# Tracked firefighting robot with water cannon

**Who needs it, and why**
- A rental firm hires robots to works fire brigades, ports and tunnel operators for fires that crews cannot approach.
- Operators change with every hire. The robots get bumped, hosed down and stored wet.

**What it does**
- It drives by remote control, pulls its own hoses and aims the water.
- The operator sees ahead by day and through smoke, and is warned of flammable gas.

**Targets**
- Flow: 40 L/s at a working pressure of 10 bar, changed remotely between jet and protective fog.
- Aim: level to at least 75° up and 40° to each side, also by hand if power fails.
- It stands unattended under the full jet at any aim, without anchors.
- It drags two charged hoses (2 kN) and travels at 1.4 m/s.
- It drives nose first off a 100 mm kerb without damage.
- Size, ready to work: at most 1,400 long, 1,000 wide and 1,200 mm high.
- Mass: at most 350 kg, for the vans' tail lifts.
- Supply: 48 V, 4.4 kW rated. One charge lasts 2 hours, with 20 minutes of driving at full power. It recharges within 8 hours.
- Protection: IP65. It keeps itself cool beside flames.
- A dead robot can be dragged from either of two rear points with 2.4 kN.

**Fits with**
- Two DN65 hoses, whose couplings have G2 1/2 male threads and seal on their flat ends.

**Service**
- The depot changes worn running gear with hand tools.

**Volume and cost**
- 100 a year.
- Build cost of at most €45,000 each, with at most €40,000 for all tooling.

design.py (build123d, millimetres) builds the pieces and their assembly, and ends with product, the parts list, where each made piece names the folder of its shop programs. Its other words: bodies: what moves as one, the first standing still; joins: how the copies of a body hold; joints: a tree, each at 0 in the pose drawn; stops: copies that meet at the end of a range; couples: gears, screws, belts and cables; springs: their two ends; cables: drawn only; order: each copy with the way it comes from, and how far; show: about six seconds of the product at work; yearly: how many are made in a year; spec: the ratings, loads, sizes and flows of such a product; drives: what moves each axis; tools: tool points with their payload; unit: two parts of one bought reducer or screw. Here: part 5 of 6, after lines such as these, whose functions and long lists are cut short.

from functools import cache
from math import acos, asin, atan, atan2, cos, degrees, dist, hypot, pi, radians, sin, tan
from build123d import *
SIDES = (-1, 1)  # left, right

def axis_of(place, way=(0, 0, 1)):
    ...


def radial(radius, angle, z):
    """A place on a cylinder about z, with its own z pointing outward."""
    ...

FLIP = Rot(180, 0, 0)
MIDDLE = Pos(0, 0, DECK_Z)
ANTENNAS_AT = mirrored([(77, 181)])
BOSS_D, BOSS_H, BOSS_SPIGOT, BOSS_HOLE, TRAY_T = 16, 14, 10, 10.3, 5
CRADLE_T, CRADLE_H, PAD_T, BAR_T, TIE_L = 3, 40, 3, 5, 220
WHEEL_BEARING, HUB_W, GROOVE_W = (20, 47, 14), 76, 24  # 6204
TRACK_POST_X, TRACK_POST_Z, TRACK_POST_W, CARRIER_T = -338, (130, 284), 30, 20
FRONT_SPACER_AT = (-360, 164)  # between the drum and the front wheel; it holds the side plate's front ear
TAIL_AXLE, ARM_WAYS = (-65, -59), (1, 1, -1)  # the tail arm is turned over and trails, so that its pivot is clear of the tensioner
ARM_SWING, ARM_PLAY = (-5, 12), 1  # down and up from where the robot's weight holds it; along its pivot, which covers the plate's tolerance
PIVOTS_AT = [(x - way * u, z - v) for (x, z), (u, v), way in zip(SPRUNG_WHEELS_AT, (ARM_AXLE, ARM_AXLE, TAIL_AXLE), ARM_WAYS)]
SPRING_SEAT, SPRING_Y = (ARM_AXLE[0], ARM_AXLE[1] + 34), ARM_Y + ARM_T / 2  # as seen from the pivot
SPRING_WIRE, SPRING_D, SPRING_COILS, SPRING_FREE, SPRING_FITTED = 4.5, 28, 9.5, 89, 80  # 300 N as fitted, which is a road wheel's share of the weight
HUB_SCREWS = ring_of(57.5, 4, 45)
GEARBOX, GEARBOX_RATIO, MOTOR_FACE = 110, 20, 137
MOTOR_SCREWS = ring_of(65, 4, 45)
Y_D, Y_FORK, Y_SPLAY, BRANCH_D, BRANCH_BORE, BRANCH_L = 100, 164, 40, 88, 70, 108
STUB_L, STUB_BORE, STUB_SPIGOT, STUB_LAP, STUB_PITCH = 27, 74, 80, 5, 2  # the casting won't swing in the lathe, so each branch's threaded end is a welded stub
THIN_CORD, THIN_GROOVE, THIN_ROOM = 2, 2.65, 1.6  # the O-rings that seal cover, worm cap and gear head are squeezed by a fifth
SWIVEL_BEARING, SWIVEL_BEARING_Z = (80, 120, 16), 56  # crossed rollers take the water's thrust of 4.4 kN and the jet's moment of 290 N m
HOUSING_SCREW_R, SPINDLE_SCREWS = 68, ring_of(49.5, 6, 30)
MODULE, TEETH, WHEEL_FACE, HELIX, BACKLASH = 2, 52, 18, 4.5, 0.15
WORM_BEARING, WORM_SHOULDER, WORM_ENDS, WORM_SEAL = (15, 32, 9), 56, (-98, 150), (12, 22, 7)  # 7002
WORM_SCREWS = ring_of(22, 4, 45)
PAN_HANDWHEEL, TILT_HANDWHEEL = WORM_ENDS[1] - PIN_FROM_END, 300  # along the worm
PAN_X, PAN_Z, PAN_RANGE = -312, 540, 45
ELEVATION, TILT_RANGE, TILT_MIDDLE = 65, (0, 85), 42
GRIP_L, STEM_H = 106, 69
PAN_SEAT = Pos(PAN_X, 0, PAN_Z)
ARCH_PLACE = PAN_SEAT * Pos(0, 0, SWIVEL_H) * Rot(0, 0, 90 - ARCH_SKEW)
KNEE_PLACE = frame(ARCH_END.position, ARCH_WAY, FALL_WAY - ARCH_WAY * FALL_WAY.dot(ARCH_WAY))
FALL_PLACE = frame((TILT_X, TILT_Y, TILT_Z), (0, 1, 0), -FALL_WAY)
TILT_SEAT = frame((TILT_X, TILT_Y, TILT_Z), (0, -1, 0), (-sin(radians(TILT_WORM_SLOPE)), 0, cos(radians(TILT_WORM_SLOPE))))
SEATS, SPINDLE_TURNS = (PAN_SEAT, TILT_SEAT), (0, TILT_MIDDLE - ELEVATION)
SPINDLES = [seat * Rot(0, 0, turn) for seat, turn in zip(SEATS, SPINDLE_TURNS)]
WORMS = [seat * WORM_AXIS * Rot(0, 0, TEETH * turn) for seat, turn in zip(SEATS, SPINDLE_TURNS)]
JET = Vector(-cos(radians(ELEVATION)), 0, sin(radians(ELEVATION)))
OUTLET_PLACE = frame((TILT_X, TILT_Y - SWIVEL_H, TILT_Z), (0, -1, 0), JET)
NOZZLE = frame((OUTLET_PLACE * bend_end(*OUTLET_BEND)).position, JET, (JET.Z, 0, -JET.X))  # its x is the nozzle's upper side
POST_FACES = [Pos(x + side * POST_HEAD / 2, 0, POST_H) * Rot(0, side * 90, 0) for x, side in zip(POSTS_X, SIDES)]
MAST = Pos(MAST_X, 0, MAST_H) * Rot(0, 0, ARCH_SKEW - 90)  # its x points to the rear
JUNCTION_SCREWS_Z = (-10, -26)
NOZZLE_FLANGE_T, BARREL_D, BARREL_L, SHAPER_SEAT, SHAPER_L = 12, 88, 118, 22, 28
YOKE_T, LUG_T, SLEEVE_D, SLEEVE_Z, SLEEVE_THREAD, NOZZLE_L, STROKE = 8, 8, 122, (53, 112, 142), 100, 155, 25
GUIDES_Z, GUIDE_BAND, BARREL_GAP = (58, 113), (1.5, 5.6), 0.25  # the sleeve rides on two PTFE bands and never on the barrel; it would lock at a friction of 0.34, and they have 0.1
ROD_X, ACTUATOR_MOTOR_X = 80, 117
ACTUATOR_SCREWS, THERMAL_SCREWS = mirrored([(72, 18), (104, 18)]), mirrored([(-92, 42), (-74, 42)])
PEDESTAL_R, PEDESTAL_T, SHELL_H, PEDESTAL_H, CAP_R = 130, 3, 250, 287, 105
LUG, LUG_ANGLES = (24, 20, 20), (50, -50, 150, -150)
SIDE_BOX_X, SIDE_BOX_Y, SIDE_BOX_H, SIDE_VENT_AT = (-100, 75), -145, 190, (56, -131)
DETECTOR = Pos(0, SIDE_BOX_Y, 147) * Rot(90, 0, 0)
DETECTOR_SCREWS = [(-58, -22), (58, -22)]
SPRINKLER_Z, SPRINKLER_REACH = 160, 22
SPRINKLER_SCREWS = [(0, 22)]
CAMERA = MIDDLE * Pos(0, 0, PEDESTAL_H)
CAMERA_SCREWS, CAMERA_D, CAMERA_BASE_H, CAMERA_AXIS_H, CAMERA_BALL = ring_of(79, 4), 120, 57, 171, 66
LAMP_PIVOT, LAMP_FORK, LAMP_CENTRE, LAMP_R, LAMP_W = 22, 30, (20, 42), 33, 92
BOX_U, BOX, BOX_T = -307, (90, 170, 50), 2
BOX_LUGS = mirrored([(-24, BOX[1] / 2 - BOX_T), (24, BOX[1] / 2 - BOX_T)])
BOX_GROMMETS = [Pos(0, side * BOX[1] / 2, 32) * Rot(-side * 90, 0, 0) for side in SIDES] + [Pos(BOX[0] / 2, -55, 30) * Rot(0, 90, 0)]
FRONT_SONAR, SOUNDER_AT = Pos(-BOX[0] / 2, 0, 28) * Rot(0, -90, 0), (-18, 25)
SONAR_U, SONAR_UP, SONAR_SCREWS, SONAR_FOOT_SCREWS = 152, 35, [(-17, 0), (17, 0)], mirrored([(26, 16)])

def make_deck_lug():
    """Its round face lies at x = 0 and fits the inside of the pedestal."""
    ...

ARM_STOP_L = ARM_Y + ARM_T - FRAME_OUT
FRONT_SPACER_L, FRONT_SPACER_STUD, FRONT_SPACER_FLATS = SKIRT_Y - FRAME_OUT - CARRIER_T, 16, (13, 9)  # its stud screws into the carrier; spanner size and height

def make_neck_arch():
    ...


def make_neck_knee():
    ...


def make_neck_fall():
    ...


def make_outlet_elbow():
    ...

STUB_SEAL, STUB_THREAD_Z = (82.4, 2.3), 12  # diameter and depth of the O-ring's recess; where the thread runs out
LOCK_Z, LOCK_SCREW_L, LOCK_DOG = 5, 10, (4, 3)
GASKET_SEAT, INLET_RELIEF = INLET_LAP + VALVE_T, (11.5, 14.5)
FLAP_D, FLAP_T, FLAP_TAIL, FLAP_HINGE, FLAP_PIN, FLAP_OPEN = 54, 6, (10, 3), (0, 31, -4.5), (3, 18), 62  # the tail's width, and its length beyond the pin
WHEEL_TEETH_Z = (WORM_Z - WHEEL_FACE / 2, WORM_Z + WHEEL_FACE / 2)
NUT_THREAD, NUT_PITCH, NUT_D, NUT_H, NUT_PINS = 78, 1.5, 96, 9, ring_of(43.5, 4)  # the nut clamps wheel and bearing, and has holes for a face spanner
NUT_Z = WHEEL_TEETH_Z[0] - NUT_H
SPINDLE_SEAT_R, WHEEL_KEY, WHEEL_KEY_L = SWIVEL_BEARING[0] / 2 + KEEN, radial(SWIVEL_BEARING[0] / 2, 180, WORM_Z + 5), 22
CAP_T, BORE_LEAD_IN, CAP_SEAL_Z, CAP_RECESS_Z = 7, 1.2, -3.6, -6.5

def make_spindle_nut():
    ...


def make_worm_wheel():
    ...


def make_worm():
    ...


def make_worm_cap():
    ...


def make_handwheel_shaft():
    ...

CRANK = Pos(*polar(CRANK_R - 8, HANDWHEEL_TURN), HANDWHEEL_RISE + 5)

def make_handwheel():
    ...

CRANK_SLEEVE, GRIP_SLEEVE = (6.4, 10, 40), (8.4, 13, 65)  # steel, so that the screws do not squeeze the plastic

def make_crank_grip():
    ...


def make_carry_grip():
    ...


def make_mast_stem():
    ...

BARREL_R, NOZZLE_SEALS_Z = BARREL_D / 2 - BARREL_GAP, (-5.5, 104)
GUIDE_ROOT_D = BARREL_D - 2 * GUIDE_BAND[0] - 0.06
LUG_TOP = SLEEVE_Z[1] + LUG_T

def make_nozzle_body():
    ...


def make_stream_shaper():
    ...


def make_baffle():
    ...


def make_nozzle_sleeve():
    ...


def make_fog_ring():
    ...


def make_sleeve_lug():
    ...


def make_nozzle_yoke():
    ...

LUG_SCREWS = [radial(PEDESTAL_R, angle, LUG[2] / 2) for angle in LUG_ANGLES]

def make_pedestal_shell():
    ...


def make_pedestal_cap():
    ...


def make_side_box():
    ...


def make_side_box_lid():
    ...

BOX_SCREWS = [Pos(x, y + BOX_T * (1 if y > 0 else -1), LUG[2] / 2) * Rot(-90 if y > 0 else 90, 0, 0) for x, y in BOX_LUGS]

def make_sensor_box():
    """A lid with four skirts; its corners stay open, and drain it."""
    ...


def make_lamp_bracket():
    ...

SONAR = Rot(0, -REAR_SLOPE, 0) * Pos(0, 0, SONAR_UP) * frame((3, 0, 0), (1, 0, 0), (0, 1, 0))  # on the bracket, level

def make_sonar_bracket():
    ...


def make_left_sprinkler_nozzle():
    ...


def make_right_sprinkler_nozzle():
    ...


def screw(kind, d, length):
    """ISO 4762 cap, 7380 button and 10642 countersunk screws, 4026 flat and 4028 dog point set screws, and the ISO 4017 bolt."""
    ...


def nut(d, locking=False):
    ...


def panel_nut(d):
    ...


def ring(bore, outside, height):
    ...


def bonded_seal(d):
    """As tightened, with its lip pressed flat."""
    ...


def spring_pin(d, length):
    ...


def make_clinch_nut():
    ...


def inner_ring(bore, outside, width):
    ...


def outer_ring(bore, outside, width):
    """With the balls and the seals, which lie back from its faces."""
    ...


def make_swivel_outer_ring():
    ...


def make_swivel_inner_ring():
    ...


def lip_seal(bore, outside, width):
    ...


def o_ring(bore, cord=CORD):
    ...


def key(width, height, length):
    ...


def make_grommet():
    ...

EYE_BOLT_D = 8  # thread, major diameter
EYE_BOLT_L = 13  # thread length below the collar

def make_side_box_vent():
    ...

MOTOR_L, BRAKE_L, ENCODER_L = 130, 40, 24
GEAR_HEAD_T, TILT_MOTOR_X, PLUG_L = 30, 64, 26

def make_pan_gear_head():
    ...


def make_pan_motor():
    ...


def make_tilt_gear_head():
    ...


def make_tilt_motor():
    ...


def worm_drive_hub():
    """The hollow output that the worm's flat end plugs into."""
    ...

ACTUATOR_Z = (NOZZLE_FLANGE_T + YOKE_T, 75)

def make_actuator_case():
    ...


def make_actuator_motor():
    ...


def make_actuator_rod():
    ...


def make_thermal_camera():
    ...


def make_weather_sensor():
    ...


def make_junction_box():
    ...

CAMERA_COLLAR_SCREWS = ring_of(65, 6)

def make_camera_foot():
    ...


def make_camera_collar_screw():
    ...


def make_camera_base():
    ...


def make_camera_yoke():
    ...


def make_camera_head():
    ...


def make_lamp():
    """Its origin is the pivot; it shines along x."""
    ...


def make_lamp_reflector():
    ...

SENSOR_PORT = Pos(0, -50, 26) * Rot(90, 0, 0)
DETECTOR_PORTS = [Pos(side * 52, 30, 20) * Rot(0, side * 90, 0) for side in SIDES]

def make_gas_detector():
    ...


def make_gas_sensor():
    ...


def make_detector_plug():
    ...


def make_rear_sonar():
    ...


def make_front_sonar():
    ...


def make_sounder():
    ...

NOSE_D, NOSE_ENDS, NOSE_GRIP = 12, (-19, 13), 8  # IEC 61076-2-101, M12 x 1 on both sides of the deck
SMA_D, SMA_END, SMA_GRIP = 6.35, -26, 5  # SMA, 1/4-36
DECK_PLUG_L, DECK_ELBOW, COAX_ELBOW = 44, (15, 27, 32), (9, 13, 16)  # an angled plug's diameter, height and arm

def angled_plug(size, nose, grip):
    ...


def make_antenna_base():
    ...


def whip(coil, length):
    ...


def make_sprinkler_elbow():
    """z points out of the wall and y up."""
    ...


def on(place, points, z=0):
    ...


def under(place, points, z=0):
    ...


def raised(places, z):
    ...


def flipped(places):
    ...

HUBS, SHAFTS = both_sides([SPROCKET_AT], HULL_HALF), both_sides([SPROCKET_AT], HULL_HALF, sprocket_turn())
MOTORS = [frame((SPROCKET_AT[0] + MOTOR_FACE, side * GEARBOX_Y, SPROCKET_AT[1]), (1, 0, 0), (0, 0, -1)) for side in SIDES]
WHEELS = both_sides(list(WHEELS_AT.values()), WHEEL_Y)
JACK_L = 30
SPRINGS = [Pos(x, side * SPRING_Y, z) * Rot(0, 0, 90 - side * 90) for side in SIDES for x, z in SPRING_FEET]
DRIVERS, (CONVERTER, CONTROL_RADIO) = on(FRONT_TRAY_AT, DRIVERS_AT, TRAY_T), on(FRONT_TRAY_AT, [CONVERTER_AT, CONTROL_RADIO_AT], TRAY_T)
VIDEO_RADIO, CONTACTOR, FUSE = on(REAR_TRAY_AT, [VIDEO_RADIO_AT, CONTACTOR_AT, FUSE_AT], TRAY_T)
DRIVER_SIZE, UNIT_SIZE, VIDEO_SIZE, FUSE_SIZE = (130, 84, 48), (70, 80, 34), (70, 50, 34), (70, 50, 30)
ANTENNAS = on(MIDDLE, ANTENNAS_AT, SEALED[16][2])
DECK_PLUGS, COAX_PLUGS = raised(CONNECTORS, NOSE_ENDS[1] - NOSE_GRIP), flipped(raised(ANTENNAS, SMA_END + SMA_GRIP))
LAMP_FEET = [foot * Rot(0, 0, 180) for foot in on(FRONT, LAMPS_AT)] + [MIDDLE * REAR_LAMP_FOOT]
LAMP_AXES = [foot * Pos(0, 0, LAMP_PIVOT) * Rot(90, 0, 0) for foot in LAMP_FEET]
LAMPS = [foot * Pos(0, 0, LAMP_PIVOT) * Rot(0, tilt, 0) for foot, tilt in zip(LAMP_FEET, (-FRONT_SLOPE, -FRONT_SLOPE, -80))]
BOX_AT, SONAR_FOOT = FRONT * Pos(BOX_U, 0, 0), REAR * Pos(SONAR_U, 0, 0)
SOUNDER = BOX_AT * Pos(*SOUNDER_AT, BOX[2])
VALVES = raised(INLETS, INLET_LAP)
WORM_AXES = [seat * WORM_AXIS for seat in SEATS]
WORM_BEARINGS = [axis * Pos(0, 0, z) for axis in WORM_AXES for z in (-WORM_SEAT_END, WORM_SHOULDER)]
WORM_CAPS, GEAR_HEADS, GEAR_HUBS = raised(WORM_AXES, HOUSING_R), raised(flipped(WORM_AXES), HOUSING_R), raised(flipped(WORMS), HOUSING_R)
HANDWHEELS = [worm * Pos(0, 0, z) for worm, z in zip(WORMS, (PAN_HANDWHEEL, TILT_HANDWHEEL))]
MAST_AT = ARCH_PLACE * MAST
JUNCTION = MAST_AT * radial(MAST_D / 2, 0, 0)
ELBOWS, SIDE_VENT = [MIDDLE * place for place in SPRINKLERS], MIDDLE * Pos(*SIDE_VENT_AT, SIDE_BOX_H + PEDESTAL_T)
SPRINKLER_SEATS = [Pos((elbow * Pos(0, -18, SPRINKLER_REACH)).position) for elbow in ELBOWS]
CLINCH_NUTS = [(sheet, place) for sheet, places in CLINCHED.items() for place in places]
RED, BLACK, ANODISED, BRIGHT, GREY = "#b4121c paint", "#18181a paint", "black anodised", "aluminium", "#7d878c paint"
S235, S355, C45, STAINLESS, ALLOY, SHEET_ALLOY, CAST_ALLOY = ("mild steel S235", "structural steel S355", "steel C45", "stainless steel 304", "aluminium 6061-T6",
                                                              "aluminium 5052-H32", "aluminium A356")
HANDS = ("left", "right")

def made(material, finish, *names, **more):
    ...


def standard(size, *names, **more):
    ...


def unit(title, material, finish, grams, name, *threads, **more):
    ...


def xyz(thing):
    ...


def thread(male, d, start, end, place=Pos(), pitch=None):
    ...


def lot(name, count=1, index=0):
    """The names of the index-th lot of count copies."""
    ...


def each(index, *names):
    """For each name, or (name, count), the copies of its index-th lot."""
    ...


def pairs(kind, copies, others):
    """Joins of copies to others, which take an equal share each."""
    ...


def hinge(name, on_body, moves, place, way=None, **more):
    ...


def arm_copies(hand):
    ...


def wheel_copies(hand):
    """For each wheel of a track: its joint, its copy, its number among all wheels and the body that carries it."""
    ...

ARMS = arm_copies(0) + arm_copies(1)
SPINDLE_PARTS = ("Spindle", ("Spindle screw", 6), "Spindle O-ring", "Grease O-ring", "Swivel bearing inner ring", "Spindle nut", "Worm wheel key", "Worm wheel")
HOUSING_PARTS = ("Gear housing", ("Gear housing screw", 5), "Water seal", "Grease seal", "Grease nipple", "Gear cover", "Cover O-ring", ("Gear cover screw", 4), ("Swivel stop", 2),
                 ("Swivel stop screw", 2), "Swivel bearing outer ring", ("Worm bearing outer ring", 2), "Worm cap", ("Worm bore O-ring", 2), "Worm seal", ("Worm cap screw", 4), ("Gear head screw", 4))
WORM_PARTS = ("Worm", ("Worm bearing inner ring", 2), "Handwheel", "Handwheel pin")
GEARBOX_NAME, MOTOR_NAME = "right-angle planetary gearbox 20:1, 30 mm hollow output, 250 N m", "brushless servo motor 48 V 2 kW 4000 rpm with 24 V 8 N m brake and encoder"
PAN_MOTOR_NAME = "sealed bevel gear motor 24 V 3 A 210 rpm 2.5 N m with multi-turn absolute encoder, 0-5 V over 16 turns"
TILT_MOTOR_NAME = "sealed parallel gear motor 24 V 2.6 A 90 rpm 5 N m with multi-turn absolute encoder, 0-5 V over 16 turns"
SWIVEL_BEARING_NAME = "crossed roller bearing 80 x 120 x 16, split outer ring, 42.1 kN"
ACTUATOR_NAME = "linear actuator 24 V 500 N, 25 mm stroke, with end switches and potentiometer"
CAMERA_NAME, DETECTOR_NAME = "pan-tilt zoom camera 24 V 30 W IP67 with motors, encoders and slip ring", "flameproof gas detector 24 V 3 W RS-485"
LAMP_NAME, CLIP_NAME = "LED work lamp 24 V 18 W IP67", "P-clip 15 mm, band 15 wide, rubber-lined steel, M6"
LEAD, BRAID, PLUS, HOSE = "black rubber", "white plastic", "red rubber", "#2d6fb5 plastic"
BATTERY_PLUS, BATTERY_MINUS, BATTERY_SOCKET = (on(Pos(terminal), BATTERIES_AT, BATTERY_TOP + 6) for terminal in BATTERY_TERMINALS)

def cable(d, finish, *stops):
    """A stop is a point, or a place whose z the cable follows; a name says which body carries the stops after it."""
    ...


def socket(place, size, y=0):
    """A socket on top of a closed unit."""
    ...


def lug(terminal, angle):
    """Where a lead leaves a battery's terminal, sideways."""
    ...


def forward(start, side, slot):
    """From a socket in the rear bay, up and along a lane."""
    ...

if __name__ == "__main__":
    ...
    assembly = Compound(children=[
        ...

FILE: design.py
        *[place * make_swivel_inner_ring() for place in raised(SEATS, SWIVEL_BEARING_Z)],  # Swivel bearing inner ring
        *[place * make_swivel_outer_ring() for place in raised(SEATS, SWIVEL_BEARING_Z)],  # Swivel bearing outer ring
        *[place * make_spindle_nut() for place in raised(SPINDLES, NUT_Z)],  # Spindle nut
        *[place * WHEEL_KEY * Pos(0, 0, -3.5) * key(6, 6, WHEEL_KEY_L) for place in SPINDLES],  # Worm wheel key
        *[place * make_worm_wheel() for place in SPINDLES],  # Worm wheel
        *[place * make_worm() for place in WORMS],  # Worm
        *[place * inner_ring(*WORM_BEARING) for place in WORM_BEARINGS],  # Worm bearing inner ring
        *[place * outer_ring(*WORM_BEARING) for place in WORM_BEARINGS],  # Worm bearing outer ring
        *[place * make_worm_cap() for place in WORM_CAPS],  # Worm cap
        *[place * Pos(0, 0, CAP_SEAL_Z) * o_ring(28, THIN_CORD) for ends in zip(WORM_CAPS, GEAR_HEADS) for place in ends],  # Worm bore O-ring
        *[place * lip_seal(*WORM_SEAL) for place in WORM_CAPS],  # Worm seal
        *[spot * screw("ISO4762", 5, 16) for place in WORM_CAPS for spot in on(place, WORM_SCREWS, CAP_T)],  # Worm cap screw
        GEAR_HEADS[0] * make_pan_gear_head(),  # Pan gear head-1
        GEAR_HEADS[0] * make_pan_motor(),  # Pan motor-1
        GEAR_HUBS[0] * worm_drive_hub(),  # Pan motor hub-1
        GEAR_HEADS[1] * make_tilt_gear_head(),  # Tilt gear head-1
        GEAR_HEADS[1] * make_tilt_motor(),  # Tilt motor-1
        GEAR_HUBS[1] * worm_drive_hub(),  # Tilt motor hub-1
        *[spot * screw("ISO4762", 5, 40) for place in GEAR_HEADS for spot in on(place, WORM_SCREWS, GEAR_HEAD_T)],  # Gear head screw
        WORMS[1] * make_handwheel_shaft(),  # Handwheel shaft-1
        WORMS[1] * radial(-9, 0, PAN_HANDWHEEL) * spring_pin(4, 18),  # Shaft pin-1
        *[place * make_handwheel() for place in HANDWHEELS],  # Handwheel
        *[place * radial(-12, 0, 0) * spring_pin(4, 24) for place in HANDWHEELS],  # Handwheel pin
        HANDWHEELS[0] * CRANK * make_crank_grip(),  # Crank grip-1
        HANDWHEELS[0] * CRANK * ring(*CRANK_SLEEVE),  # Crank sleeve-1
        HANDWHEELS[0] * CRANK * Pos(0, 0, CRANK_SLEEVE[2]) * screw("ISO4762", 6, 50),  # Crank screw-1

        ARCH_PLACE * make_neck_arch(),  # Neck arch-1
        KNEE_PLACE * make_neck_knee(),  # Neck knee-1
        FALL_PLACE * make_neck_fall(),  # Neck fall-1
        *[ARCH_PLACE * face * make_carry_grip() for face in POST_FACES],  # Carry grip
        *[ARCH_PLACE * face * ring(*GRIP_SLEEVE) for face in POST_FACES],  # Grip sleeve
        *[ARCH_PLACE * face * Pos(0, 0, GRIP_SLEEVE[2]) * screw("ISO4762", 8, 80) for face in POST_FACES],  # Grip screw
        MAST_AT * make_mast_stem(),  # Mast stem-1
        MAST_AT * Pos(0, 0, STEM_H) * make_weather_sensor(),  # Weather sensor-1
        JUNCTION * make_junction_box(),  # Junction box-1
        *[JUNCTION * Pos(-z, 0, 24) * screw("ISO4762", 5, 30) for z in JUNCTION_SCREWS_Z],  # Junction box screw
        OUTLET_PLACE * make_outlet_elbow(),  # Outlet elbow-1
        NOZZLE * make_nozzle_body(),  # Nozzle body-1
        NOZZLE * Pos(0, 0, NOZZLE_SEALS_Z[0]) * o_ring(71),  # Nozzle O-ring-1
        NOZZLE * Pos(0, 0, NOZZLE_SEALS_Z[1]) * o_ring(83),  # Sleeve O-ring-1
        *[NOZZLE * Pos(0, 0, z - GUIDE_BAND[1] / 2) * ring(GUIDE_ROOT_D, GUIDE_ROOT_D + 2 * GUIDE_BAND[0], GUIDE_BAND[1]) for z in GUIDES_Z],  # Guide band
        NOZZLE * Pos(0, 0, SHAPER_SEAT - SHAPER_L) * make_stream_shaper(),  # Stream shaper-1
        NOZZLE * Pos(0, 0, SHAPER_SEAT) * make_baffle(),  # Baffle-1
        NOZZLE * Pos(0, 0, NOZZLE_FLANGE_T) * make_nozzle_yoke(),  # Nozzle yoke-1
        *[place * screw("ISO4762", 6, 30) for place in on(NOZZLE, SPINDLE_SCREWS, NOZZLE_FLANGE_T + YOKE_T)],  # Nozzle screw
        NOZZLE * make_nozzle_sleeve(),  # Nozzle sleeve-1
        NOZZLE * Pos(0, 0, SLEEVE_Z[1]) * make_sleeve_lug(),  # Sleeve lug-1
        NOZZLE * make_fog_ring(),  # Fog ring-1
        NOZZLE * make_actuator_case(),  # Actuator case-1
        NOZZLE * Pos(ACTUATOR_MOTOR_X, 0, ACTUATOR_Z[1]) * make_actuator_motor(),  # Actuator motor-1
        NOZZLE * Pos(ROD_X, 0, 0) * make_actuator_rod(),  # Actuator rod-1
        NOZZLE * Pos(ROD_X, 0, LUG_TOP) * nut(8, True),  # Actuator rod nut-1
        NOZZLE * make_thermal_camera(),  # Thermal camera-1
        *[place * screw("ISO4762", 5, 16) for place in under(NOZZLE, ACTUATOR_SCREWS + THERMAL_SCREWS, NOZZLE_FLANGE_T)],  # Yoke screw

        *[MIDDLE * Rot(0, 0, angle) * Pos(PEDESTAL_R - PEDESTAL_T - 0.1, 0, 0) * make_deck_lug() for angle in LUG_ANGLES],  # Pedestal lug
        MIDDLE * make_pedestal_shell(),  # Pedestal shell-1
        MIDDLE * make_pedestal_cap(),  # Pedestal cap-1
        MIDDLE * make_side_box(),  # Side box-1
        MIDDLE * Pos(0, 0, SIDE_BOX_H) * make_side_box_lid(),  # Side box lid-1
        SIDE_VENT * make_side_box_vent(),  # Side box vent-1
        SIDE_VENT * Pos(0, 0, -PEDESTAL_T) * FLIP * panel_nut(12),  # Vent nut-1
        *[place * make_clinch_nut() for _, place in CLINCH_NUTS],  # Clinch nut
        *[MIDDLE * place * screw("ISO7380", 6, 12) for place in LUG_SCREWS],  # Pedestal screw
        CAMERA * make_camera_foot(),  # Camera foot-1
        CAMERA * make_camera_base(),  # Camera base-1
        *[place * make_camera_collar_screw() for place in on(CAMERA, CAMERA_COLLAR_SCREWS, 20)],  # Camera collar screw
        CAMERA * make_camera_yoke(),  # Camera yoke-1
        CAMERA * Pos(0, 0, CAMERA_AXIS_H) * make_camera_head(),  # Camera head-1
        CAMERA * Pos(0, 0, CAMERA_AXIS_H) * radial(CAMERA_BALL - 11, 180, 0) * ring(0, 56, 3),  # Camera window-1
        *[place * screw("ISO7380", 6, 16) for place in on(CAMERA, CAMERA_SCREWS, 6)],  # Camera screw
        MIDDLE * DETECTOR * make_gas_detector(),  # Gas detector-1
        MIDDLE * DETECTOR * Pos(0, 0, 86) * ring(0, 60, 2),  # Detector window-1
        MIDDLE * DETECTOR * SENSOR_PORT * make_gas_sensor(),  # Gas sensor head-1
        *[MIDDLE * DETECTOR * port * make_detector_plug() for port in DETECTOR_PORTS],  # Detector cable entry
        *[place * screw("ISO7380", 6, 16) for place in on(MIDDLE * DETECTOR, DETECTOR_SCREWS, 6)],  # Detector screw
        *[place * make_sprinkler_elbow() for place in ELBOWS],  # Sprinkler elbow
        *[spot * screw("ISO7380", 6, 12) for place in ELBOWS for spot in on(place, SPRINKLER_SCREWS, 4)],  # Sprinkler screw
        SPRINKLER_SEATS[0] * make_left_sprinkler_nozzle(),  # Left sprinkler nozzle-1
        SPRINKLER_SEATS[1] * make_right_sprinkler_nozzle(),  # Right sprinkler nozzle-1
        *[place * make_lamp_bracket() for place in LAMP_FEET],  # Lamp bracket
        *[place * screw("ISO7380", 6, 10) for place in raised(LAMP_FEET, 3)],  # Lamp bracket screw
        *[place * make_lamp() for place in LAMPS],  # Lamp
        *[place * radial(LAMP_CENTRE[0] + 24, 0, LAMP_CENTRE[1]) * make_lamp_reflector() for place in LAMPS],  # Lamp reflector
        *[place * screw("ISO4762", 6, 45) for place in raised(LAMP_AXES, LAMP_FORK / 2 + 3)],  # Lamp bolt
        *[place * nut(6, True) for place in raised(flipped(LAMP_AXES), LAMP_FORK / 2 + 3)],  # Lamp nut
        *[BOX_AT * Pos(x, y) * Rot(0, 0, 90 if y > 0 else -90) * make_deck_lug() for x, y in BOX_LUGS],  # Sensor box lug
        BOX_AT * make_sensor_box(),  # Sensor box-1
        *[BOX_AT * place * screw("ISO7380", 6, 12) for place in BOX_SCREWS],  # Sensor box screw
        *[BOX_AT * place * make_grommet() for place in BOX_GROMMETS],  # Grommet
        BOX_AT * FRONT_SONAR * make_front_sonar(),  # Front sonar-1
        BOX_AT * FRONT_SONAR * Pos(0, 0, -BOX_T) * FLIP * panel_nut(24),  # Sonar nut-1
        SOUNDER * make_sounder(),  # Sounder-1
        SOUNDER * Pos(0, 0, -BOX_T) * FLIP * panel_nut(16),  # Sounder nut-1
        SONAR_FOOT * make_sonar_bracket(),  # Sonar bracket-1
        *[place * screw("ISO7380", 5, 8) for place in on(SONAR_FOOT, SONAR_FOOT_SCREWS, 3)],  # Sonar bracket screw
        SONAR_FOOT * SONAR * make_rear_sonar(),  # Rear sonar-1
        *[place * screw("ISO7380", 4, 10) for place in under(SONAR_FOOT * SONAR, SONAR_SCREWS, -3)],  # Rear sonar screw
        *[place * make_antenna_base() for place in ANTENNAS],  # Antenna base
        *[place * bonded_seal(16) for place in on(MIDDLE, ANTENNAS_AT)],  # Antenna seal
        *[place * angled_plug(COAX_ELBOW, SMA_D, SMA_GRIP) for place in COAX_PLUGS],  # Coax plug
        ANTENNAS[0] * Pos(0, 0, 48) * whip(246, 430),  # Video antenna-1
        ANTENNAS[1] * Pos(0, 0, 48) * whip(325, 593),  # Control antenna-1
    ])

product = {
    "name": "Tracked firefighting robot with water monitor",
    "yearly": 100,
    "pieces": {
        **made(S235, RED, "Hull belly", "Hull rim", "Ballast", "Track standoff", "Track post", "Pipe saddle", "Pipe clamp", "Pedestal lug"),
        **made(S235, RED, "Tray boss", threads=[thread(False, 6, BOSS_H, BOSS_H - 11)]),
        "Sensor box lug": made(S235, RED, "Pedestal lug")["Pedestal lug"],
        **made(S355, RED, "Hull side", "Front deck", "Middle deck", "Rear cover", "Track frame", "Spring bracket", "Pan stop ring", "Tilt stop ring"),
        **made("steel DC01", RED, "Pedestal shell", "Pedestal cap", "Side box", "Side box lid", "Sensor box", "Sonar bracket"),
        **made("steel DC01", BLACK, "Lamp bracket"),
        **made("foam", "black rubber", "Front gasket", "Middle gasket", "Rear gasket"),  # closed-cell EPDM sponge
        **made("rubber EPDM", "black rubber", "Battery pad"),
        **made("felt", "#d8d4c8 felt", "Heat lining"),  # aramid felt
        **made(S235, "zinc steel", "Battery cradle", "Battery bar", "Jack block"),
        **made(SHEET_ALLOY, BRIGHT, "Front tray", "Rear tray"),
        **made(SHEET_ALLOY, "#4a4a4e paint", "Rating plate"),
        **made("FR4", "green", "Controller board"),
        **made(S355, BLACK, "Swing arm"),
        **made(S355, BLACK, "Axle carrier", threads=[thread(False, 8, CARRIER_T, 0, Pos(FRONT_SPACER_AT))]),
        **made(C45, "zinc steel", "Front spacer", threads=[thread(True, 8, -2.5, -FRONT_SPACER_STUD)]),
        **made(C45, BLACK, "Bearing housing"),
        **made(C45, "zinc steel", "Sprocket", "Fixed axle", "Wheel axle", "Idler axle", "Spring spigot", "Idler sleeve", "Axle collar"),  # the running gear is stored wet
        **made("alloy steel 42CrMo4", "zinc steel", "Front axle"),
        **made(C45, "zinc steel", "Arm stop", threads=[thread(False, 12, ARM_STOP_L, 0)]),
        **made("stainless steel 420", "stainless steel", "Drive shaft", "Pivot pin"),
        **made("spring steel", BLACK, "Suspension spring"),
        **made(ALLOY, ANODISED, "Inner drum", "Outer drum", "Road wheel", "Top roller", "Idler", "Plate spacer", "Check valve seat", "Nozzle body", "Nozzle yoke", "Sleeve lug"),
        **made(ALLOY, BRIGHT, "Front wheel", "Hub cap"),
        "Roller cap": made(ALLOY, ANODISED, "Hub cap")["Hub cap"],
        **made(ALLOY, RED, "Side plate", "Oblong cover", "Gear housing", "Gear cover", "Worm cap"),
        **made(CAST_ALLOY, RED, "Base elbow", "Y manifold", "Neck knee", "Neck fall", "Outlet elbow"),
        **made(CAST_ALLOY, RED, "Neck arch", threads=[thread(False, 12, 0, -20, MAST)]),
        **made(CAST_ALLOY, BLACK, "Handwheel"),
        **made(STAINLESS, RED, "Main pipe", "Pipe flange", "Pipe boss"),
        **made(STAINLESS, RED, "Spindle", threads=[thread(True, NUT_THREAD, NUT_Z - 0.5, WHEEL_TEETH_Z[0] - 1.5, pitch=NUT_PITCH)]),
        **made(STAINLESS, "stainless steel", "Handwheel shaft", "Left sprinkler nozzle", "Right sprinkler nozzle"),
        **made(STAINLESS, "stainless steel", "Mast stem", threads=[thread(True, 12, -4, -17)]),
        **made("stainless steel 420", "stainless steel", "Worm"),
        **made("phosphor bronze", "bronze", "Worm wheel"),
        **made("acetal (POM)", "black plastic", "Crank grip", "Carry grip"),
        **made(ALLOY, ANODISED, "Stream shaper", threads=[thread(False, 12, SHAPER_L, 0)]),
        **made(ALLOY, ANODISED, "Baffle", threads=[thread(True, 12, -4, -22)]),
        **made(ALLOY, ANODISED, "Nozzle sleeve", threads=[thread(True, SLEEVE_THREAD, LUG_TOP + 1, SLEEVE_Z[2] - 0.5, pitch=2)]),
        **made(ALLOY, ANODISED, "Fog ring", threads=[thread(False, SLEEVE_THREAD, LUG_TOP, SLEEVE_Z[2] - 4, pitch=2)]),
        **made(C45, "blackened steel", "Spindle nut", threads=[thread(False, NUT_THREAD, 0, NUT_H, pitch=NUT_PITCH)]),
        **made(S235, RED, "Saddle lug"),
        **made("felt", "#d8d4c8 felt", "Front lining", "Deck lining"),
        **made(ALLOY, RED, "Inlet stub", threads=[thread(True, BRANCH_D, STUB_THREAD_Z, STUB_L, pitch=STUB_PITCH)]),
        **made(ALLOY, ANODISED, "Inlet ring", threads=[thread(False, BRANCH_D, 0, INLET_RELIEF[0], pitch=STUB_PITCH)]),
        **made(ALLOY, ANODISED, "Check valve flap"),
        **made("rubber EPDM", "black rubber", "Hose gasket"),
        **made(S355, BLACK, "Tail arm"),
        **made(ALLOY, ANODISED, "Tail wheel"),

        # Every screw, stud and plain nut goes in with medium thread lock, which also seals the tapped holes that pass into the hull; only some names say so
        **standard("ISO10642 M6x16", "Deck screw"),
        **standard("ISO7380 M3x6", "Rating plate screw", "Board screw"),
        **standard("ISO7380 M4x10", "Rear sonar screw"),
        **standard("ISO7380 M5x8", "Sonar bracket screw"),
        **standard("ISO7380 M6x10", "Lamp bracket screw"),
        **standard("ISO7380 M6x12", "Tray screw", "Pedestal screw", "Sensor box screw", "Sprinkler screw", "Lead clip screw"),
        **standard("ISO7380 M6x16", "Camera screw", "Detector screw"),
        **standard("ISO7380 M6x25", "Jack block screw"),
        **standard("ISO7380 M8x16", "Pivot screw, thread lock", "Wheel screw, thread lock", "Idler screw, thread lock"),
        **standard("ISO7380 M8x20", "Spacer screw", "Side plate screw"),
        **standard("ISO4762 M4x8", "Unit screw, thread lock"),
        **standard("ISO4762 M5x16", "Worm cap screw", "Yoke screw"),
        **standard("ISO4762 M5x30", "Junction box screw"),
        **standard("ISO4762 M5x40", "Gear head screw"),
        **standard("ISO4762 M6x16", "Gear cover screw"),
        **standard("ISO4762 M6x22", "Spindle screw"),
        **standard("ISO4762 M6x25", "Oblong cover screw"),
        **standard("ISO4762 M6x30", "Nozzle screw", "Swivel stop screw"),
        **standard("ISO4762 M6x45", "Lamp bolt"),
        **standard("ISO4762 M6x50", "Drum screw", "Crank screw"),
        **standard("ISO4762 M6x90", "Gear housing screw"),
        **standard("ISO4762 M8x25", "Motor screw"),
        **standard("ISO4762 M8x30", "Pipe flange screw", "Pipe clamp screw"),
        **standard("ISO4762 M8x40", "Saddle screw"),
        **standard("ISO4762 M8x80", "Grip screw"),
        **standard("ISO4762 M10x20", "Sprocket screw, thread lock"),
        **standard("ISO4762 M10x25", "Foot screw"),
        **standard("ISO4762 M10x35", "Bearing housing screw"),
        **standard(f"ISO4026 M8x{JACK_L}", "Jack screw"),
        **standard("ISO4017 M12x25", "Track frame bolt", "Arm stop bolt"),
        **standard("ISO4017 M12x50", "Carrier bolt"),
        **standard("ISO7089 M16", "Hard washer"),
        **standard("ISO4032 M8", "Jack lock nut", "Towing eye nut, thread lock"),
        **standard("ISO7040 M6", "Tie rod nut", "Lamp nut"),
        **standard("ISO7040 M8", "Actuator rod nut"),
        **standard("ISO7040 M16", "Pivot nut", "Axle nut"),
        **standard(f"ROD M6x{TIE_L}", "Battery tie rod"),
        **standard("CLINCH M6", "Clinch nut"),
        **standard("STANDOFF M3x12", "Board standoff"),
        **standard("GLAND M12", "Cable gland", finish="stainless steel"),
        **standard("ORING 71x3", "Spindle O-ring", "Nozzle O-ring", material="rubber NBR"),
        **standard("ORING 28x2", "Worm bore O-ring", material="rubber NBR"),
        **standard("ORING 120x2", "Cover O-ring", material="rubber NBR"),
        **standard("ORING 82x2", "Grease O-ring", material="rubber NBR"),
        **standard("ORING 76x3", "Inlet O-ring", material="rubber NBR"),
        **standard("ORING 83x3", "Pipe O-ring", "Sleeve O-ring", material="rubber NBR"),
        **standard("ORING 132x2", "Housing O-ring", material="rubber NBR"),
        **unit("ball bearing 6204-2RS C3 20 x 47 x 14", "steel", "steel", 34, "Wheel bearing inner ring"),  # C3 play leaves room for the tight seat
        **unit("ball bearing 6204-2RS C3 20 x 47 x 14", "steel", "steel", 72, "Wheel bearing outer ring"),
        **unit("ball bearing 6207-2RS C3 35 x 72 x 17", "steel", "steel", 90, "Drive bearing inner ring"),  # C3 play leaves room for the tight seats of both rings
        **unit("ball bearing 6207-2RS C3 35 x 72 x 17", "steel", "steel", 200, "Drive bearing outer ring"),
        **unit(SWIVEL_BEARING_NAME, "bearing steel", "ground steel", 297.6, "Swivel bearing inner ring"),
        **unit(SWIVEL_BEARING_NAME, "bearing steel", "ground steel", 402.4, "Swivel bearing outer ring"),
        **unit("rotary U-cup seal 75 x 85 x 7, polyurethane for water, 25 bar", "TPU", "#2d6fb5 plastic", 8, "Water seal"),
        **unit("rotary shaft seal 75 x 90 x 8, type AS, nbr", "rubber NBR", "black rubber", 26, "Grease seal"),
        **unit("angular contact ball bearing 7002 AC 15 x 32 x 9", "steel", "steel", 10, "Worm bearing inner ring"),
        **unit("angular contact ball bearing 7002 AC 15 x 32 x 9", "steel", "steel", 20, "Worm bearing outer ring"),
        **unit("rotary shaft seal 35 x 52 x 7, type AS, nbr", "rubber NBR", "black rubber", 14, "Drive shaft seal"),
        **unit("rotary shaft seal 12 x 22 x 7, type AS, nbr", "rubber NBR", "black rubber", 4, "Worm seal"),
        **unit("parallel key DIN6885 A 8 x 7 x 56, steel C45", "steel", "steel", 24, "Gearbox key"),
        **unit("parallel key DIN6885 A 8 x 7 x 22, steel C45", "steel", "steel", 9, "Sprocket key"),
        **unit("parallel key DIN6885 A 6 x 6 x 22, steel C45", "steel", "steel", 6, "Worm wheel key"),
        **unit("wrapped composite bush 20 x 23 x 20, PTFE on bronze", "bronze", "bronze", 16, "Arm bush"),
        **unit("guide strip 5.6 x 1.5, PTFE with bronze, cut to 268 with a scarf joint", "PTFE", "#6b5a48 plastic", 7, "Guide band", flexible=True),
        **unit("buffer sleeve 20 x 28 x 22, polyurethane 90 Shore A", "TPU", "black rubber", 8, "Stop buffer"),
        **unit("slotted spring pin ISO 8752 3 x 18, stainless", "stainless spring steel 301", "stainless steel", 0.6, "Flap pin"),
        **unit("dog point set screw ISO 4028 M6 x 10, stainless A2", "stainless steel 304", "stainless steel", 1.4, "Inlet lock screw", thread(True, 6, 0, LOCK_DOG[1] - LOCK_SCREW_L)),
        **unit("slotted spring pin ISO 8752 4 x 18, stainless", "stainless spring steel 301", "stainless steel", 1.1, "Shaft pin"),
        **unit("slotted spring pin ISO 8752 4 x 24, stainless", "stainless spring steel 301", "stainless steel", 1.4, "Handwheel pin"),
        **unit("spacer sleeve 6.4 x 15 x 11", "stainless steel 304", "stainless steel", 13, "Swivel stop"),
        **unit("spacer sleeve 6.4 x 10 x 40, knurled", "stainless steel 304", "stainless steel", 15, "Crank sleeve"),
        **unit("spacer sleeve 8.4 x 13 x 65, knurled", "stainless steel 304", "stainless steel", 40, "Grip sleeve"),
        **unit("washer ISO7093 8.4 x 24 x 2", "steel", "zinc steel", 6, "Saddle washer"),
        **unit("washer DIN440 R 11 x 34 x 3", "steel", "zinc steel", 19, "Sprocket washer"),
        **{name: entry for name in ("Pivot washer", "Wheel washer", "Idler washer") for entry in unit("washer DIN440 R 9 x 28 x 3", "steel", "zinc steel", 13, name).values()},
        **unit("panel nut M22 x 1", "brass", "nickel", 10, "Panel nut", thread(False, 22, 0, 5, pitch=1)),
        **unit("panel nut M24 x 1.5", "brass", "nickel", 12, "Sonar nut", thread(False, 24, 0, 5, pitch=1.5)),
        **unit("panel nut M16 x 1.5", "brass", "nickel", 8, "Sounder nut", thread(False, 16, 0, 5, pitch=1.5)),
        **unit("high-tensile eye bolt M8, grade 8, 800 kg in line and 300 kg across, zinc-plated", "forged alloy steel", "zinc steel", 47, "Towing eye", thread(True, EYE_BOLT_D, -EYE_BOLT_L, 0)),
        **unit("bonded seal M8, 8.7 x 14 x 1, nitrile", "steel", "zinc steel", 0.6, "Towing eye seal"),
        **unit("bonded seal M10, 10.7 x 16 x 1.5, nitrile", "steel", "zinc steel", 1, "Housing screw seal"),
        **unit("bonded seal M10, 10.7 x 16 x 1.5, nitrile", "steel", "zinc steel", 1, "Foot screw seal"),
        **unit("bonded seal M16, 16.7 x 24 x 1.5, nitrile", "steel", "zinc steel", 2, "Antenna seal"),
        **unit("shim washer 6.4 x 12 x 2, stainless A2", "stainless steel 304", "stainless steel", 1.3, "Deck shim"),
        **unit("membrane vent plug M12 x 1.5 IP68 with O-ring", "stainless steel 304", "stainless steel", 14, "Hull vent", thread(True, 12, 0, -8, pitch=1.5)),
        **unit("capped vent plug M12 x 1.5", "stainless steel 304", "stainless steel", 30, "Side box vent", thread(True, 12, 0, -10, pitch=1.5)),
        **unit("panel nut M12 x 1.5", "brass", "nickel", 6, "Vent nut", thread(False, 12, 0, 5, pitch=1.5)),
        **unit("rubber grommet 7 x 10 x 2", "rubber EPDM", "black rubber", 1, "Grommet"),
        **unit("rubber grommet 14 x 20 x 5", "rubber EPDM", "black rubber", 3, "Lead grommet", flexible=True),
        **unit(CLIP_NAME, "zinc steel", "zinc steel", 11.2, "Lead clip"),
        **unit(CLIP_NAME, "rubber", "black rubber", 2.1, "Lead clip liner", flexible=True),
        **unit("grease nipple DIN71412 A M6 x 1", "steel", "zinc steel", 3, "Grease nipple", thread(True, 6, 0, -6)),
        **unit("push-in fitting M10 x 1 for 8 mm hose, 16 bar", "brass", "nickel", 22, "Hose fitting", thread(True, 10, 0, -8, pitch=1)),
        **unit("drain cock M12 x 1.5, 16 bar", "brass", "nickel", 60, "Drain cock", thread(True, 12, 0, -10, pitch=1.5)),
        **unit("flanged elbow G1/2 with 8 mm hose tail", "brass", RED, 180, "Sprinkler elbow", thread(False, 20.96, 0, -14, Pos(0, -18, SPRINKLER_REACH) * Rot(90, 0, 0), 1.814)),
        **unit("rubber track belt 150 x 60 x 37, steel cord, flame-retardant", "rubber", "#222224 rubber", 9500, "Track belt"),

        **unit(GEARBOX_NAME, "steel", GREY, 6200, "Gearbox case", *(thread(False, 10, 0, -20, place) for place in on(Pos(), HUB_SCREWS, GEARBOX / 2)),
               *(thread(False, 8, 0, -16, place) for place in on(radial(MOTOR_FACE, 0, 0), MOTOR_SCREWS))),
        **unit(GEARBOX_NAME, "steel", "steel", 900, "Gearbox output"),
        **unit(GEARBOX_NAME, "steel", "steel", 500, "Gearbox input"),
        **unit(MOTOR_NAME, "steel", BLACK, 4200, "Drive motor stator"),
        **unit(MOTOR_NAME, "steel", "steel", 1300, "Drive motor rotor"),
        **unit(MOTOR_NAME, "steel", "steel", 1100, "Drive brake"),
        **unit(MOTOR_NAME, "aluminium", BLACK, 200, "Drive encoder"),
        **unit(PAN_MOTOR_NAME, "aluminium", BLACK, 500, "Pan gear head"),
        **unit(PAN_MOTOR_NAME, "steel", BLACK, 800, "Pan motor"),
        **unit(PAN_MOTOR_NAME, "steel", "steel", 60, "Pan motor hub"),
        **unit(TILT_MOTOR_NAME, "aluminium", BLACK, 750, "Tilt gear head"),
        **unit(TILT_MOTOR_NAME, "steel", BLACK, 850, "Tilt motor"),
        **unit(TILT_MOTOR_NAME, "steel", "steel", 60, "Tilt motor hub"),
        **unit(ACTUATOR_NAME, "aluminium", RED, 420, "Actuator case", *(thread(False, 5, 0, -11, place) for place in on(Pos(0, 0, ACTUATOR_Z[0]) * FLIP, ACTUATOR_SCREWS))),
        **unit(ACTUATOR_NAME, "steel", "stainless steel", 300, "Actuator motor"),
        **unit(ACTUATOR_NAME, "stainless steel 304", "stainless steel", 70, "Actuator rod", thread(True, 8, SLEEVE_Z[1] + 2, LUG_TOP + 12)),
        **unit("thermal camera 24 V 5 W IP67", "aluminium", BLACK, 900, "Thermal camera", *(thread(False, 5, 0, -8, place) for place in on(Pos(), THERMAL_SCREWS, ACTUATOR_Z[0] + 8))),
        **unit("ultrasonic wind and temperature sensor 24 V RS-485", "ABS", "black plastic", 280, "Weather sensor", thread(True, 10, 0, -12)),
        **unit("junction box IP67 with terminals", "aluminium", BLACK, 150, "Junction box"),
        **unit(CAMERA_NAME, "aluminium", BLACK, 450, "Camera foot"),
        **unit(CAMERA_NAME, "aluminium", "#c3c9c0 paint", 800, "Camera base"),
        **unit(CAMERA_NAME, "aluminium", "#c3c9c0 paint", 1300, "Camera yoke"),
        **unit(CAMERA_NAME, "aluminium", "#c3c9c0 paint", 900, "Camera head"),
        **unit(CAMERA_NAME, "stainless steel 304", "stainless steel", 1, "Camera collar screw"),
        **unit(CAMERA_NAME, "glass", "#101418 plastic", 18, "Camera window"),
        **unit(DETECTOR_NAME, "glass", "#101418 plastic", 14, "Detector window"),
        **unit(DETECTOR_NAME, "aluminium", GREY, 1300, "Gas detector"),
        **unit(DETECTOR_NAME, "stainless steel 316", "stainless steel", 300, "Gas sensor head"),
        **unit(DETECTOR_NAME, "brass", "nickel", 40, "Detector cable entry"),
        **unit(LAMP_NAME, "aluminium", BLACK, 380, "Lamp"),
        **unit(LAMP_NAME, "PC", "chrome", 15, "Lamp reflector"),
        **unit("ultrasonic range sensor 24 V M24 IP67", "ABS", "#2d8fd5 plastic", 70, "Front sonar", thread(True, 24, 0, -22, pitch=1.5)),
        **unit("ultrasonic range sensor 24 V IP67", "stainless steel 304", "stainless steel", 260, "Rear sonar", *(thread(False, 4, 0, -9, place) for place in on(FLIP, SONAR_SCREWS))),
        **unit("alarm sounder 24 V 3 W IP67", "stainless steel 304", "stainless steel", 110, "Sounder", thread(True, 16, 0, -12, pitch=1.5)),
        **unit("antenna mount M16 x 1.5 IP67 with M8 socket and SMA jack", "brass", BLACK, 110, "Antenna base", thread(True, 16, 0, -18, pitch=1.5), thread(False, 8, 48, 36),
               thread(True, SMA_D, -18, SMA_END, pitch=0.706)),
        **unit("angled SMA plug, 50 ohm", "brass", "nickel", 7, "Coax plug", thread(False, SMA_D, 0, SMA_GRIP, pitch=0.706)),
        **unit("bulkhead feed-through M12 A, 8 poles, 30 V 2 A, M16 x 1.5 with O-ring, IP67", "brass", "nickel", 32, "Deck connector", thread(True, 16, 0, -9, pitch=1.5),
               thread(True, NOSE_D, 4, NOSE_ENDS[1], pitch=1), thread(True, NOSE_D, -9, NOSE_ENDS[0], pitch=1)),
        **unit("moulded cable plug M12 A, 8 poles, straight, IP67", "TPU", "black plastic", 14, "Deck plug", thread(False, NOSE_D, 0, NOSE_GRIP, pitch=1)),
        **unit("moulded cable plug M12 A, 8 poles, angled, IP67", "TPU", "black plastic", 15, "Hull plug", thread(False, NOSE_D, 0, NOSE_GRIP, pitch=1)),
        **unit("whip antenna 580 MHz", "spring steel", BLACK, 70, "Video antenna", thread(True, 8, 0, -10)),
        **unit("whip antenna 433 MHz", "spring steel", BLACK, 80, "Control antenna", thread(True, 8, 0, -10)),
        **unit("key switch 22 mm 60 V 10 A IP67", "brass", "chrome", 70, "Key switch", thread(True, 22, 0, -14, pitch=1)),
        **unit("push button 22 mm 24 V IP67", "stainless steel 304", "stainless steel", 40, "Start button", thread(True, 22, 0, -14, pitch=1)),
        **unit("emergency stop button 22 mm 24 V 10 A IP67", "PA6", "#3a1012 plastic", 70, "Stop button", thread(True, 22, 0, -14, pitch=1)),
        **unit("charging socket 22 mm 60 V 15 A IP67 with cap", "PA6", "black plastic", 45, "Charge socket", thread(True, 22, 0, -14, pitch=1)),
        **unit("lithium iron phosphate battery 48 V 30 Ah, 75 A, with handle, protection board and thermistor", "steel", "#2b3f66 paint", 14000, "Battery"),
        **unit("brushless motor driver 48 V 50 A, 120 A peak, 70 A battery limit, with inrush limiter, RS-485", "aluminium", BLACK, 750, "Motor driver"),
        **unit("DC-DC converter 48 V to 24 V 480 W with input fuse", "aluminium", BRIGHT, 380, "Converter"),
        **unit("control radio 433 MHz 24 V RS-485", "aluminium", GREY, 220, "Control radio"),
        **unit("video radio 580 MHz 24 V 10 W", "aluminium", GREY, 260, "Video radio"),
        **unit("contactor 48 V 200 A, 24 V coil", "PA6", "black plastic", 430, "Contactor"),
        **unit("fuse block 58 V with a 150 A main fuse and a 10 A branch fuse", "PA6", "black plastic", 110, "Main fuse"),
    },
    "bodies": {
        "hull": lot("Hull belly"),
        **{f"{name} sprocket": each(hand, "Drive shaft", "Gearbox output", "Gearbox key", ("Sprocket key", 2), "Sprocket", "Inner drum", "Outer drum", ("Drum screw", 4), "Sprocket washer",
                                    "Sprocket screw, thread lock", ("Drive bearing inner ring", 2)) for hand, name in enumerate(HANDS)},
        **{f"{name} rotor": each(hand, "Drive motor rotor", "Gearbox input") for hand, name in enumerate(HANDS)},
        **{f"{name} arm {k + 1}": [arm] + each(3 * hand + k, "Arm bush", "Wheel axle", "Spring spigot") + each(5 * hand + 2 + k, "Wheel washer", "Wheel screw, thread lock")
           + lot("Wheel bearing inner ring", 2, 6 * hand + 2 + k) for hand, name in enumerate(HANDS) for k, arm in enumerate(arm_copies(hand))},
        **{joint: [copy] + lot("Wheel bearing outer ring", 2, k) + each(hand, *{0: ["Hub cap"], 1: ["Roller cap"]}.get(k % 6, [])) for hand in (0, 1) for joint, copy, k, _ in wheel_copies(hand)},
        **{f"{name} flap": lot("Check valve flap", 1, hand) for hand, name in enumerate(HANDS)},
        "turret": each(0, *SPINDLE_PARTS, "Pan stop ring", "Lead grommet", "Neck arch", "Neck knee", "Neck fall", ("Carry grip", 2), ("Grip sleeve", 2), ("Grip screw", 2), "Mast stem", "Weather sensor", "Junction box", ("Junction box screw", 2),
                       "Tilt gear head", "Tilt motor") + each(1, *HOUSING_PARTS),
        "pan worm": each(0, *WORM_PARTS, "Pan motor hub", "Crank grip", "Crank sleeve", "Crank screw"),
        "barrel": each(1, *SPINDLE_PARTS) + each(0, "Tilt stop ring", "Outlet elbow", "Nozzle body", "Nozzle O-ring", "Sleeve O-ring", ("Guide band", 2), "Stream shaper", "Baffle", "Nozzle yoke", ("Nozzle screw", 6),
                                                 "Actuator case", "Actuator motor", "Thermal camera", ("Yoke screw", 8)),
        "tilt worm": each(1, *WORM_PARTS) + each(0, "Tilt motor hub", "Handwheel shaft", "Shaft pin"),
        "sleeve": each(0, "Nozzle sleeve", "Sleeve lug", "Fog ring", "Actuator rod", "Actuator rod nut"),
        "camera yoke": lot("Camera yoke"),
        "camera head": each(0, "Camera head", "Camera window"),
    },
    "joins": [
        *pairs("weld", lot("Hull side", 2) + lot("Tray boss", 12) + lot("Hull rim") + lot("Ballast"), lot("Hull belly")), *pairs("weld", lot("Hull side", 2), lot("Hull rim")),
        *pairs("weld", lot("Track standoff", 10), lot("Hull side", 2)), *pairs("weld", lot("Track post", 2), lot("Hull side", 2)), *pairs("weld", lot("Spring bracket", 6), lot("Track frame", 2)),
        *pairs("weld", lot("Pedestal lug", 4) + lot("Saddle lug"), lot("Middle deck")), *pairs("weld", lot("Sensor box lug", 4), lot("Front deck")),
        *pairs("weld", lot("Pipe flange", 2) + lot("Pipe boss", 2), lot("Main pipe")), *pairs("weld", each(0, "Neck arch", "Neck fall"), lot("Neck knee")),
        *pairs("weld", lot("Inlet stub", 2), lot("Y manifold")), *pairs("press", lot("Flap pin", 2), lot("Check valve seat", 2)),
        *pairs("weld", each(0, "Pedestal cap", "Side box", "Side box lid"), lot("Pedestal shell")), ["Side box lid-1", "Side box-1", "weld"],
        *pairs("glue", lot("Heat lining", 2), lot("Hull side", 2)), *pairs("glue", lot("Battery pad", 2), lot("Battery cradle", 2)),
        ["Front lining-1", "Hull belly-1", "glue"], ["Deck lining-1", "Front deck-1", "glue"], *pairs("glue", lot("Lamp reflector", 3), lot("Lamp", 3)),
        *pairs("press", lot("Board standoff", 6), lot("Rear tray")), *pairs("press", lot("Drive bearing outer ring", 4), lot("Bearing housing", 2)),
        *pairs("press", lot("Drive bearing inner ring", 4), lot("Drive shaft", 2)), *pairs("press", lot("Drive shaft seal", 2), lot("Bearing housing", 2)),
        *pairs("press", lot("Spring spigot", 12), ARMS + lot("Spring bracket", 6)),
        *pairs("press", lot("Stop buffer", 12), lot("Arm stop", 12)), *pairs("press", lot("Arm bush", 6), ARMS), *pairs("press", lot("Wheel axle", 6), ARMS),
        *pairs("press", lot("Wheel bearing outer ring", 24), [copy for hand in (0, 1) for _, copy, _, _ in wheel_copies(hand)]),
        *pairs("press", lot("Hub cap", 2) + lot("Roller cap", 2), lot("Front wheel", 2) + lot("Top roller", 2)),
        *pairs("press", lot("Swivel bearing inner ring", 2), lot("Spindle", 2)), *pairs("press", lot("Grease seal", 2), lot("Gear housing", 2)),
        *pairs("press", lot("Worm bearing inner ring", 4), lot("Worm", 2)),
        *pairs("press", lot("Worm seal", 2), lot("Worm cap", 2)), *pairs("press", lot("Handwheel pin", 2), lot("Handwheel", 2)),
        *pairs("press", lot("Crank sleeve") + lot("Grip sleeve", 2), lot("Crank grip") + lot("Carry grip", 2)),
        ["Shaft pin-1", "Handwheel shaft-1", "press"], ["Stream shaper-1", "Nozzle body-1", "press"],
        *([f"Clinch nut-{k}", sheet, "press"] for k, (sheet, _) in enumerate(CLINCH_NUTS, 1)),
    ],
    "joints": [
        *(hinge(f"{name} track", "hull", f"{name} sprocket", hub, (0, -1, 0)) for name, hub in zip(HANDS, HUBS)),
        *(hinge(f"{name} rotor", "hull", f"{name} rotor", motor) for name, motor in zip(HANDS, MOTORS)),
        *(hinge(f"{name} arm {k + 1}", "hull", f"{name} arm {k + 1}", (x, side * SPRING_Y, z), (0, way, 0), range=list(ARM_SWING))
          for name, side in zip(HANDS, SIDES) for k, ((x, z), way) in enumerate(zip(PIVOTS_AT, ARM_WAYS))),
        *(hinge(joint, carrier, joint, WHEELS[k] * Pos(0, 0, HUB_W / 2), (0, -1, 0)) for hand in (0, 1) for joint, _, k, carrier in wheel_copies(hand)),
        *(hinge(f"{name} check valve", "hull", f"{name} flap", valve * Pos(FLAP_HINGE), axis_of(valve, (1, 0, 0)), range=[0, FLAP_OPEN], holds_by="load") for name, valve in zip(HANDS, VALVES)),
        hinge("pan", "hull", "turret", PAN_SEAT, range=[-PAN_RANGE, PAN_RANGE]),
        hinge("pan worm", "hull", "pan worm", WORM_AXES[0]),
        hinge("tilt", "turret", "barrel", TILT_SEAT, (0, 1, 0), range=[end - ELEVATION for end in TILT_RANGE]),
        hinge("tilt worm", "turret", "tilt worm", WORM_AXES[1]),
        {"name": "jet to fog", "type": "slide", "on": "barrel", "moves": "sleeve", "at": xyz(NOZZLE * Pos(0, 0, NOZZLE_SEALS_Z[1])), "axis": xyz(JET), "range": [-STROKE, 0]},
        hinge("camera pan", "hull", "camera yoke", CAMERA * Pos(0, 0, CAMERA_BASE_H)),
        hinge("camera tilt", "camera yoke", "camera head", CAMERA * Pos(0, 0, CAMERA_AXIS_H), (0, 1, 0), range=[-90, 90]),
    ],
    "stops": [
        *({"joint": f"{name} arm {k + 1}", "at": angle, "between": [ARMS[3 * hand + k], stop]}
          for hand, name in enumerate(HANDS) for k in range(3) for angle, stop in zip(ARM_SWING, lot("Stop buffer", 2, 3 * hand + k))),
        *({"joint": "jet to fog", "at": end, "between": ["Actuator rod-1", "Actuator case-1"]} for end in (-STROKE, 0)),
    ],
    "couples": [
        *({"follows": f"{name} rotor", "drive": f"{name} track", "ratio": GEARBOX_RATIO, "between": each(hand, "Gearbox input", "Gearbox output"), "unit": True} for hand, name in enumerate(HANDS)),
        *({"follows": joint, "drive": f"{name} track", "between": [copy, f"Sprocket-{hand + 1}"], "belt": f"Track belt-{hand + 1}"}
          for hand, name in enumerate(HANDS) for joint, copy, _, _ in wheel_copies(hand)),
        {"follows": "pan worm", "drive": "pan", "ratio": TEETH, "between": ["Worm-1", "Worm wheel-1"]},
        {"follows": "tilt worm", "drive": "tilt", "ratio": -TEETH, "between": ["Worm-2", "Worm wheel-2"]},
    ],
    "springs": [{"copy": f"Suspension spring-{k + 1}", "from": [f"{HANDS[k // 3]} arm {k % 3 + 1}", xyz(place)], "to": ["hull", xyz(place * Pos(0, 0, SPRING_FITTED))]}
                for k, place in enumerate(SPRINGS)],
    "drives": [
        *({"joint": f"{name} track", "by": each(hand, "Drive motor stator", "Drive motor rotor"), "rated": 88, "peak": 200, "speed": 1200, "brake": True} for hand, name in enumerate(HANDS)),
        # The worms pass on 42% and the bridges' limits of 4.5 A and 3.2 A set the peaks. These three have no brake: worm and lead screw lock themselves
        {"joint": "pan", "by": ["Pan gear head-1", "Pan motor hub-1"], "rated": 55, "peak": 82, "speed": 24, "brake": True},
        {"joint": "tilt", "by": ["Tilt gear head-1", "Tilt motor hub-1"], "rated": 110, "peak": 135, "speed": 10, "brake": True},
        {"joint": "jet to fog", "by": ["Actuator case-1", "Actuator rod-1"], "rated": 500, "peak": 750, "speed": 5, "brake": True},
        {"joint": "camera pan", "by": ["Camera base-1", "Camera yoke-1"], "rated": 1.5, "peak": 3, "speed": 60},
        {"joint": "camera tilt", "by": ["Camera yoke-1", "Camera head-1"], "rated": 1, "peak": 2, "speed": 40},
    ],
    "tools": [{"on": "Fog ring-1", "at": xyz(NOZZLE * Pos(0, 0, NOZZLE_L)), "payload_kg": 1}],  # the water in the barrel
    # 48 V, 150 A: two packs in parallel, main fuse, contactor, then 70 A at most to each motor driver, in 16 mm2; the minus returns to the packs.
    # Each driver gives its motor 50 A (120 A peak) in three leads of 10 mm2, and reads that motor's encoder.
    # 48 V, 8 A: the 10 A branch fuse, key switch, converter. 58 V, 15 A: charge socket to both packs' protection boards.
    # 24 V, 20 A: converter to the controller board, which draws 13 A at most. Its three bridges drive the pan motor (3 A, limit 4.5), the tilt motor (2.6 A, limit 3.2)
    # and the nozzle actuator (0.5 A, limit 1); their angle signals come back in the same leads, and each has a short-proof 5 V regulator of its own.
    # Low-side switches on the board work both brakes (0.8 A each), the contactor's coil (0.3 A), each lamp (0.75 A) and the sounder. The stop button breaks the feed of coil, brakes and bridges. A motion sensor on the board sees the robot creep on locked tracks.
    # 24 V and a biased RS-485 bus go to drivers and radios. Cameras, gas detector, weather sensor and sonars each have 24 V and an RS-485 line of their own, with a surge suppressor and a transceiver that stands 60 V.
    # Each of these, each lamp and the sounder has a self-resetting fuse, so a burnt lead takes out only its own unit; a capacitor carries processor and control radio meanwhile.
    # The detector has supply and bus in a lead each. Each camera's lead holds a coaxial core, which branches off under the deck to the video radio.
    # The leads go through their glands and the eye before the board's plugs are wired on; those at the middle deck are plugged. Those to the barrel hang in loops that outlast pan and tilt at their stops.
    "cables": [
        cable(10, PLUS, lug(BATTERY_PLUS[0], 0), (135, -40, 340), (205, 90, 305), (250, 160, 245), socket(FUSE, FUSE_SIZE, 3) * FLIP),
        cable(10, PLUS, lug(BATTERY_PLUS[1], 0), (135, 178, 335), (230, 176, 270), socket(FUSE, FUSE_SIZE, 14) * FLIP),
        cable(8, LEAD, lug(BATTERY_MINUS[0], 90), (-72, 40, 356), (-95, 125, 362), lug(BATTERY_MINUS[1], -135) * FLIP),
        cable(10, PLUS, socket(FUSE, FUSE_SIZE, -14), (210, 170, 275), (215, 135, 310), (240, 95, 290), CONTACTOR * Pos(13, 0, 66) * FLIP),
        *(cable(8, PLUS, *forward(CONTACTOR * Pos(-13, 0, 66), 1, hand), (-200, 20 + 10 * side, 275), (-310, 42 * side + 4, 268), socket(DRIVERS[hand], DRIVER_SIZE, side * 5) * FLIP)
          for hand, side in enumerate(SIDES)),
        *(cable(8, LEAD, lug(BATTERY_MINUS[hand], 180), (-135, 126 * side + 48, 340), (-215, 80 * side + 25, 318), (-300, 42 * side, 292), socket(DRIVERS[hand], DRIVER_SIZE, -side * 5) * FLIP) for hand, side in enumerate(SIDES)),
        *(cable(7, "#e07020 rubber", socket(DRIVERS[hand], DRIVER_SIZE, side * (31 - 8 * k)), (-332, side * (92 - 8 * k), 264 + 6 * k), (-255 + 6 * k, side * (148 - 6 * k), 300 + 4 * k),
                MOTORS[hand] * radial(68, 180, 88 + 12 * k) * FLIP) for hand, side in enumerate(SIDES) for k in range(3)),
        *(cable(6, LEAD, MOTORS[hand] * radial(56, 180, MOTOR_L + BRAKE_L + 11), (-145, side * 135, 290), (-300, side * 26, 255), socket(DRIVERS[hand], DRIVER_SIZE, -side * 27) * FLIP)
          for hand, side in enumerate(SIDES)),
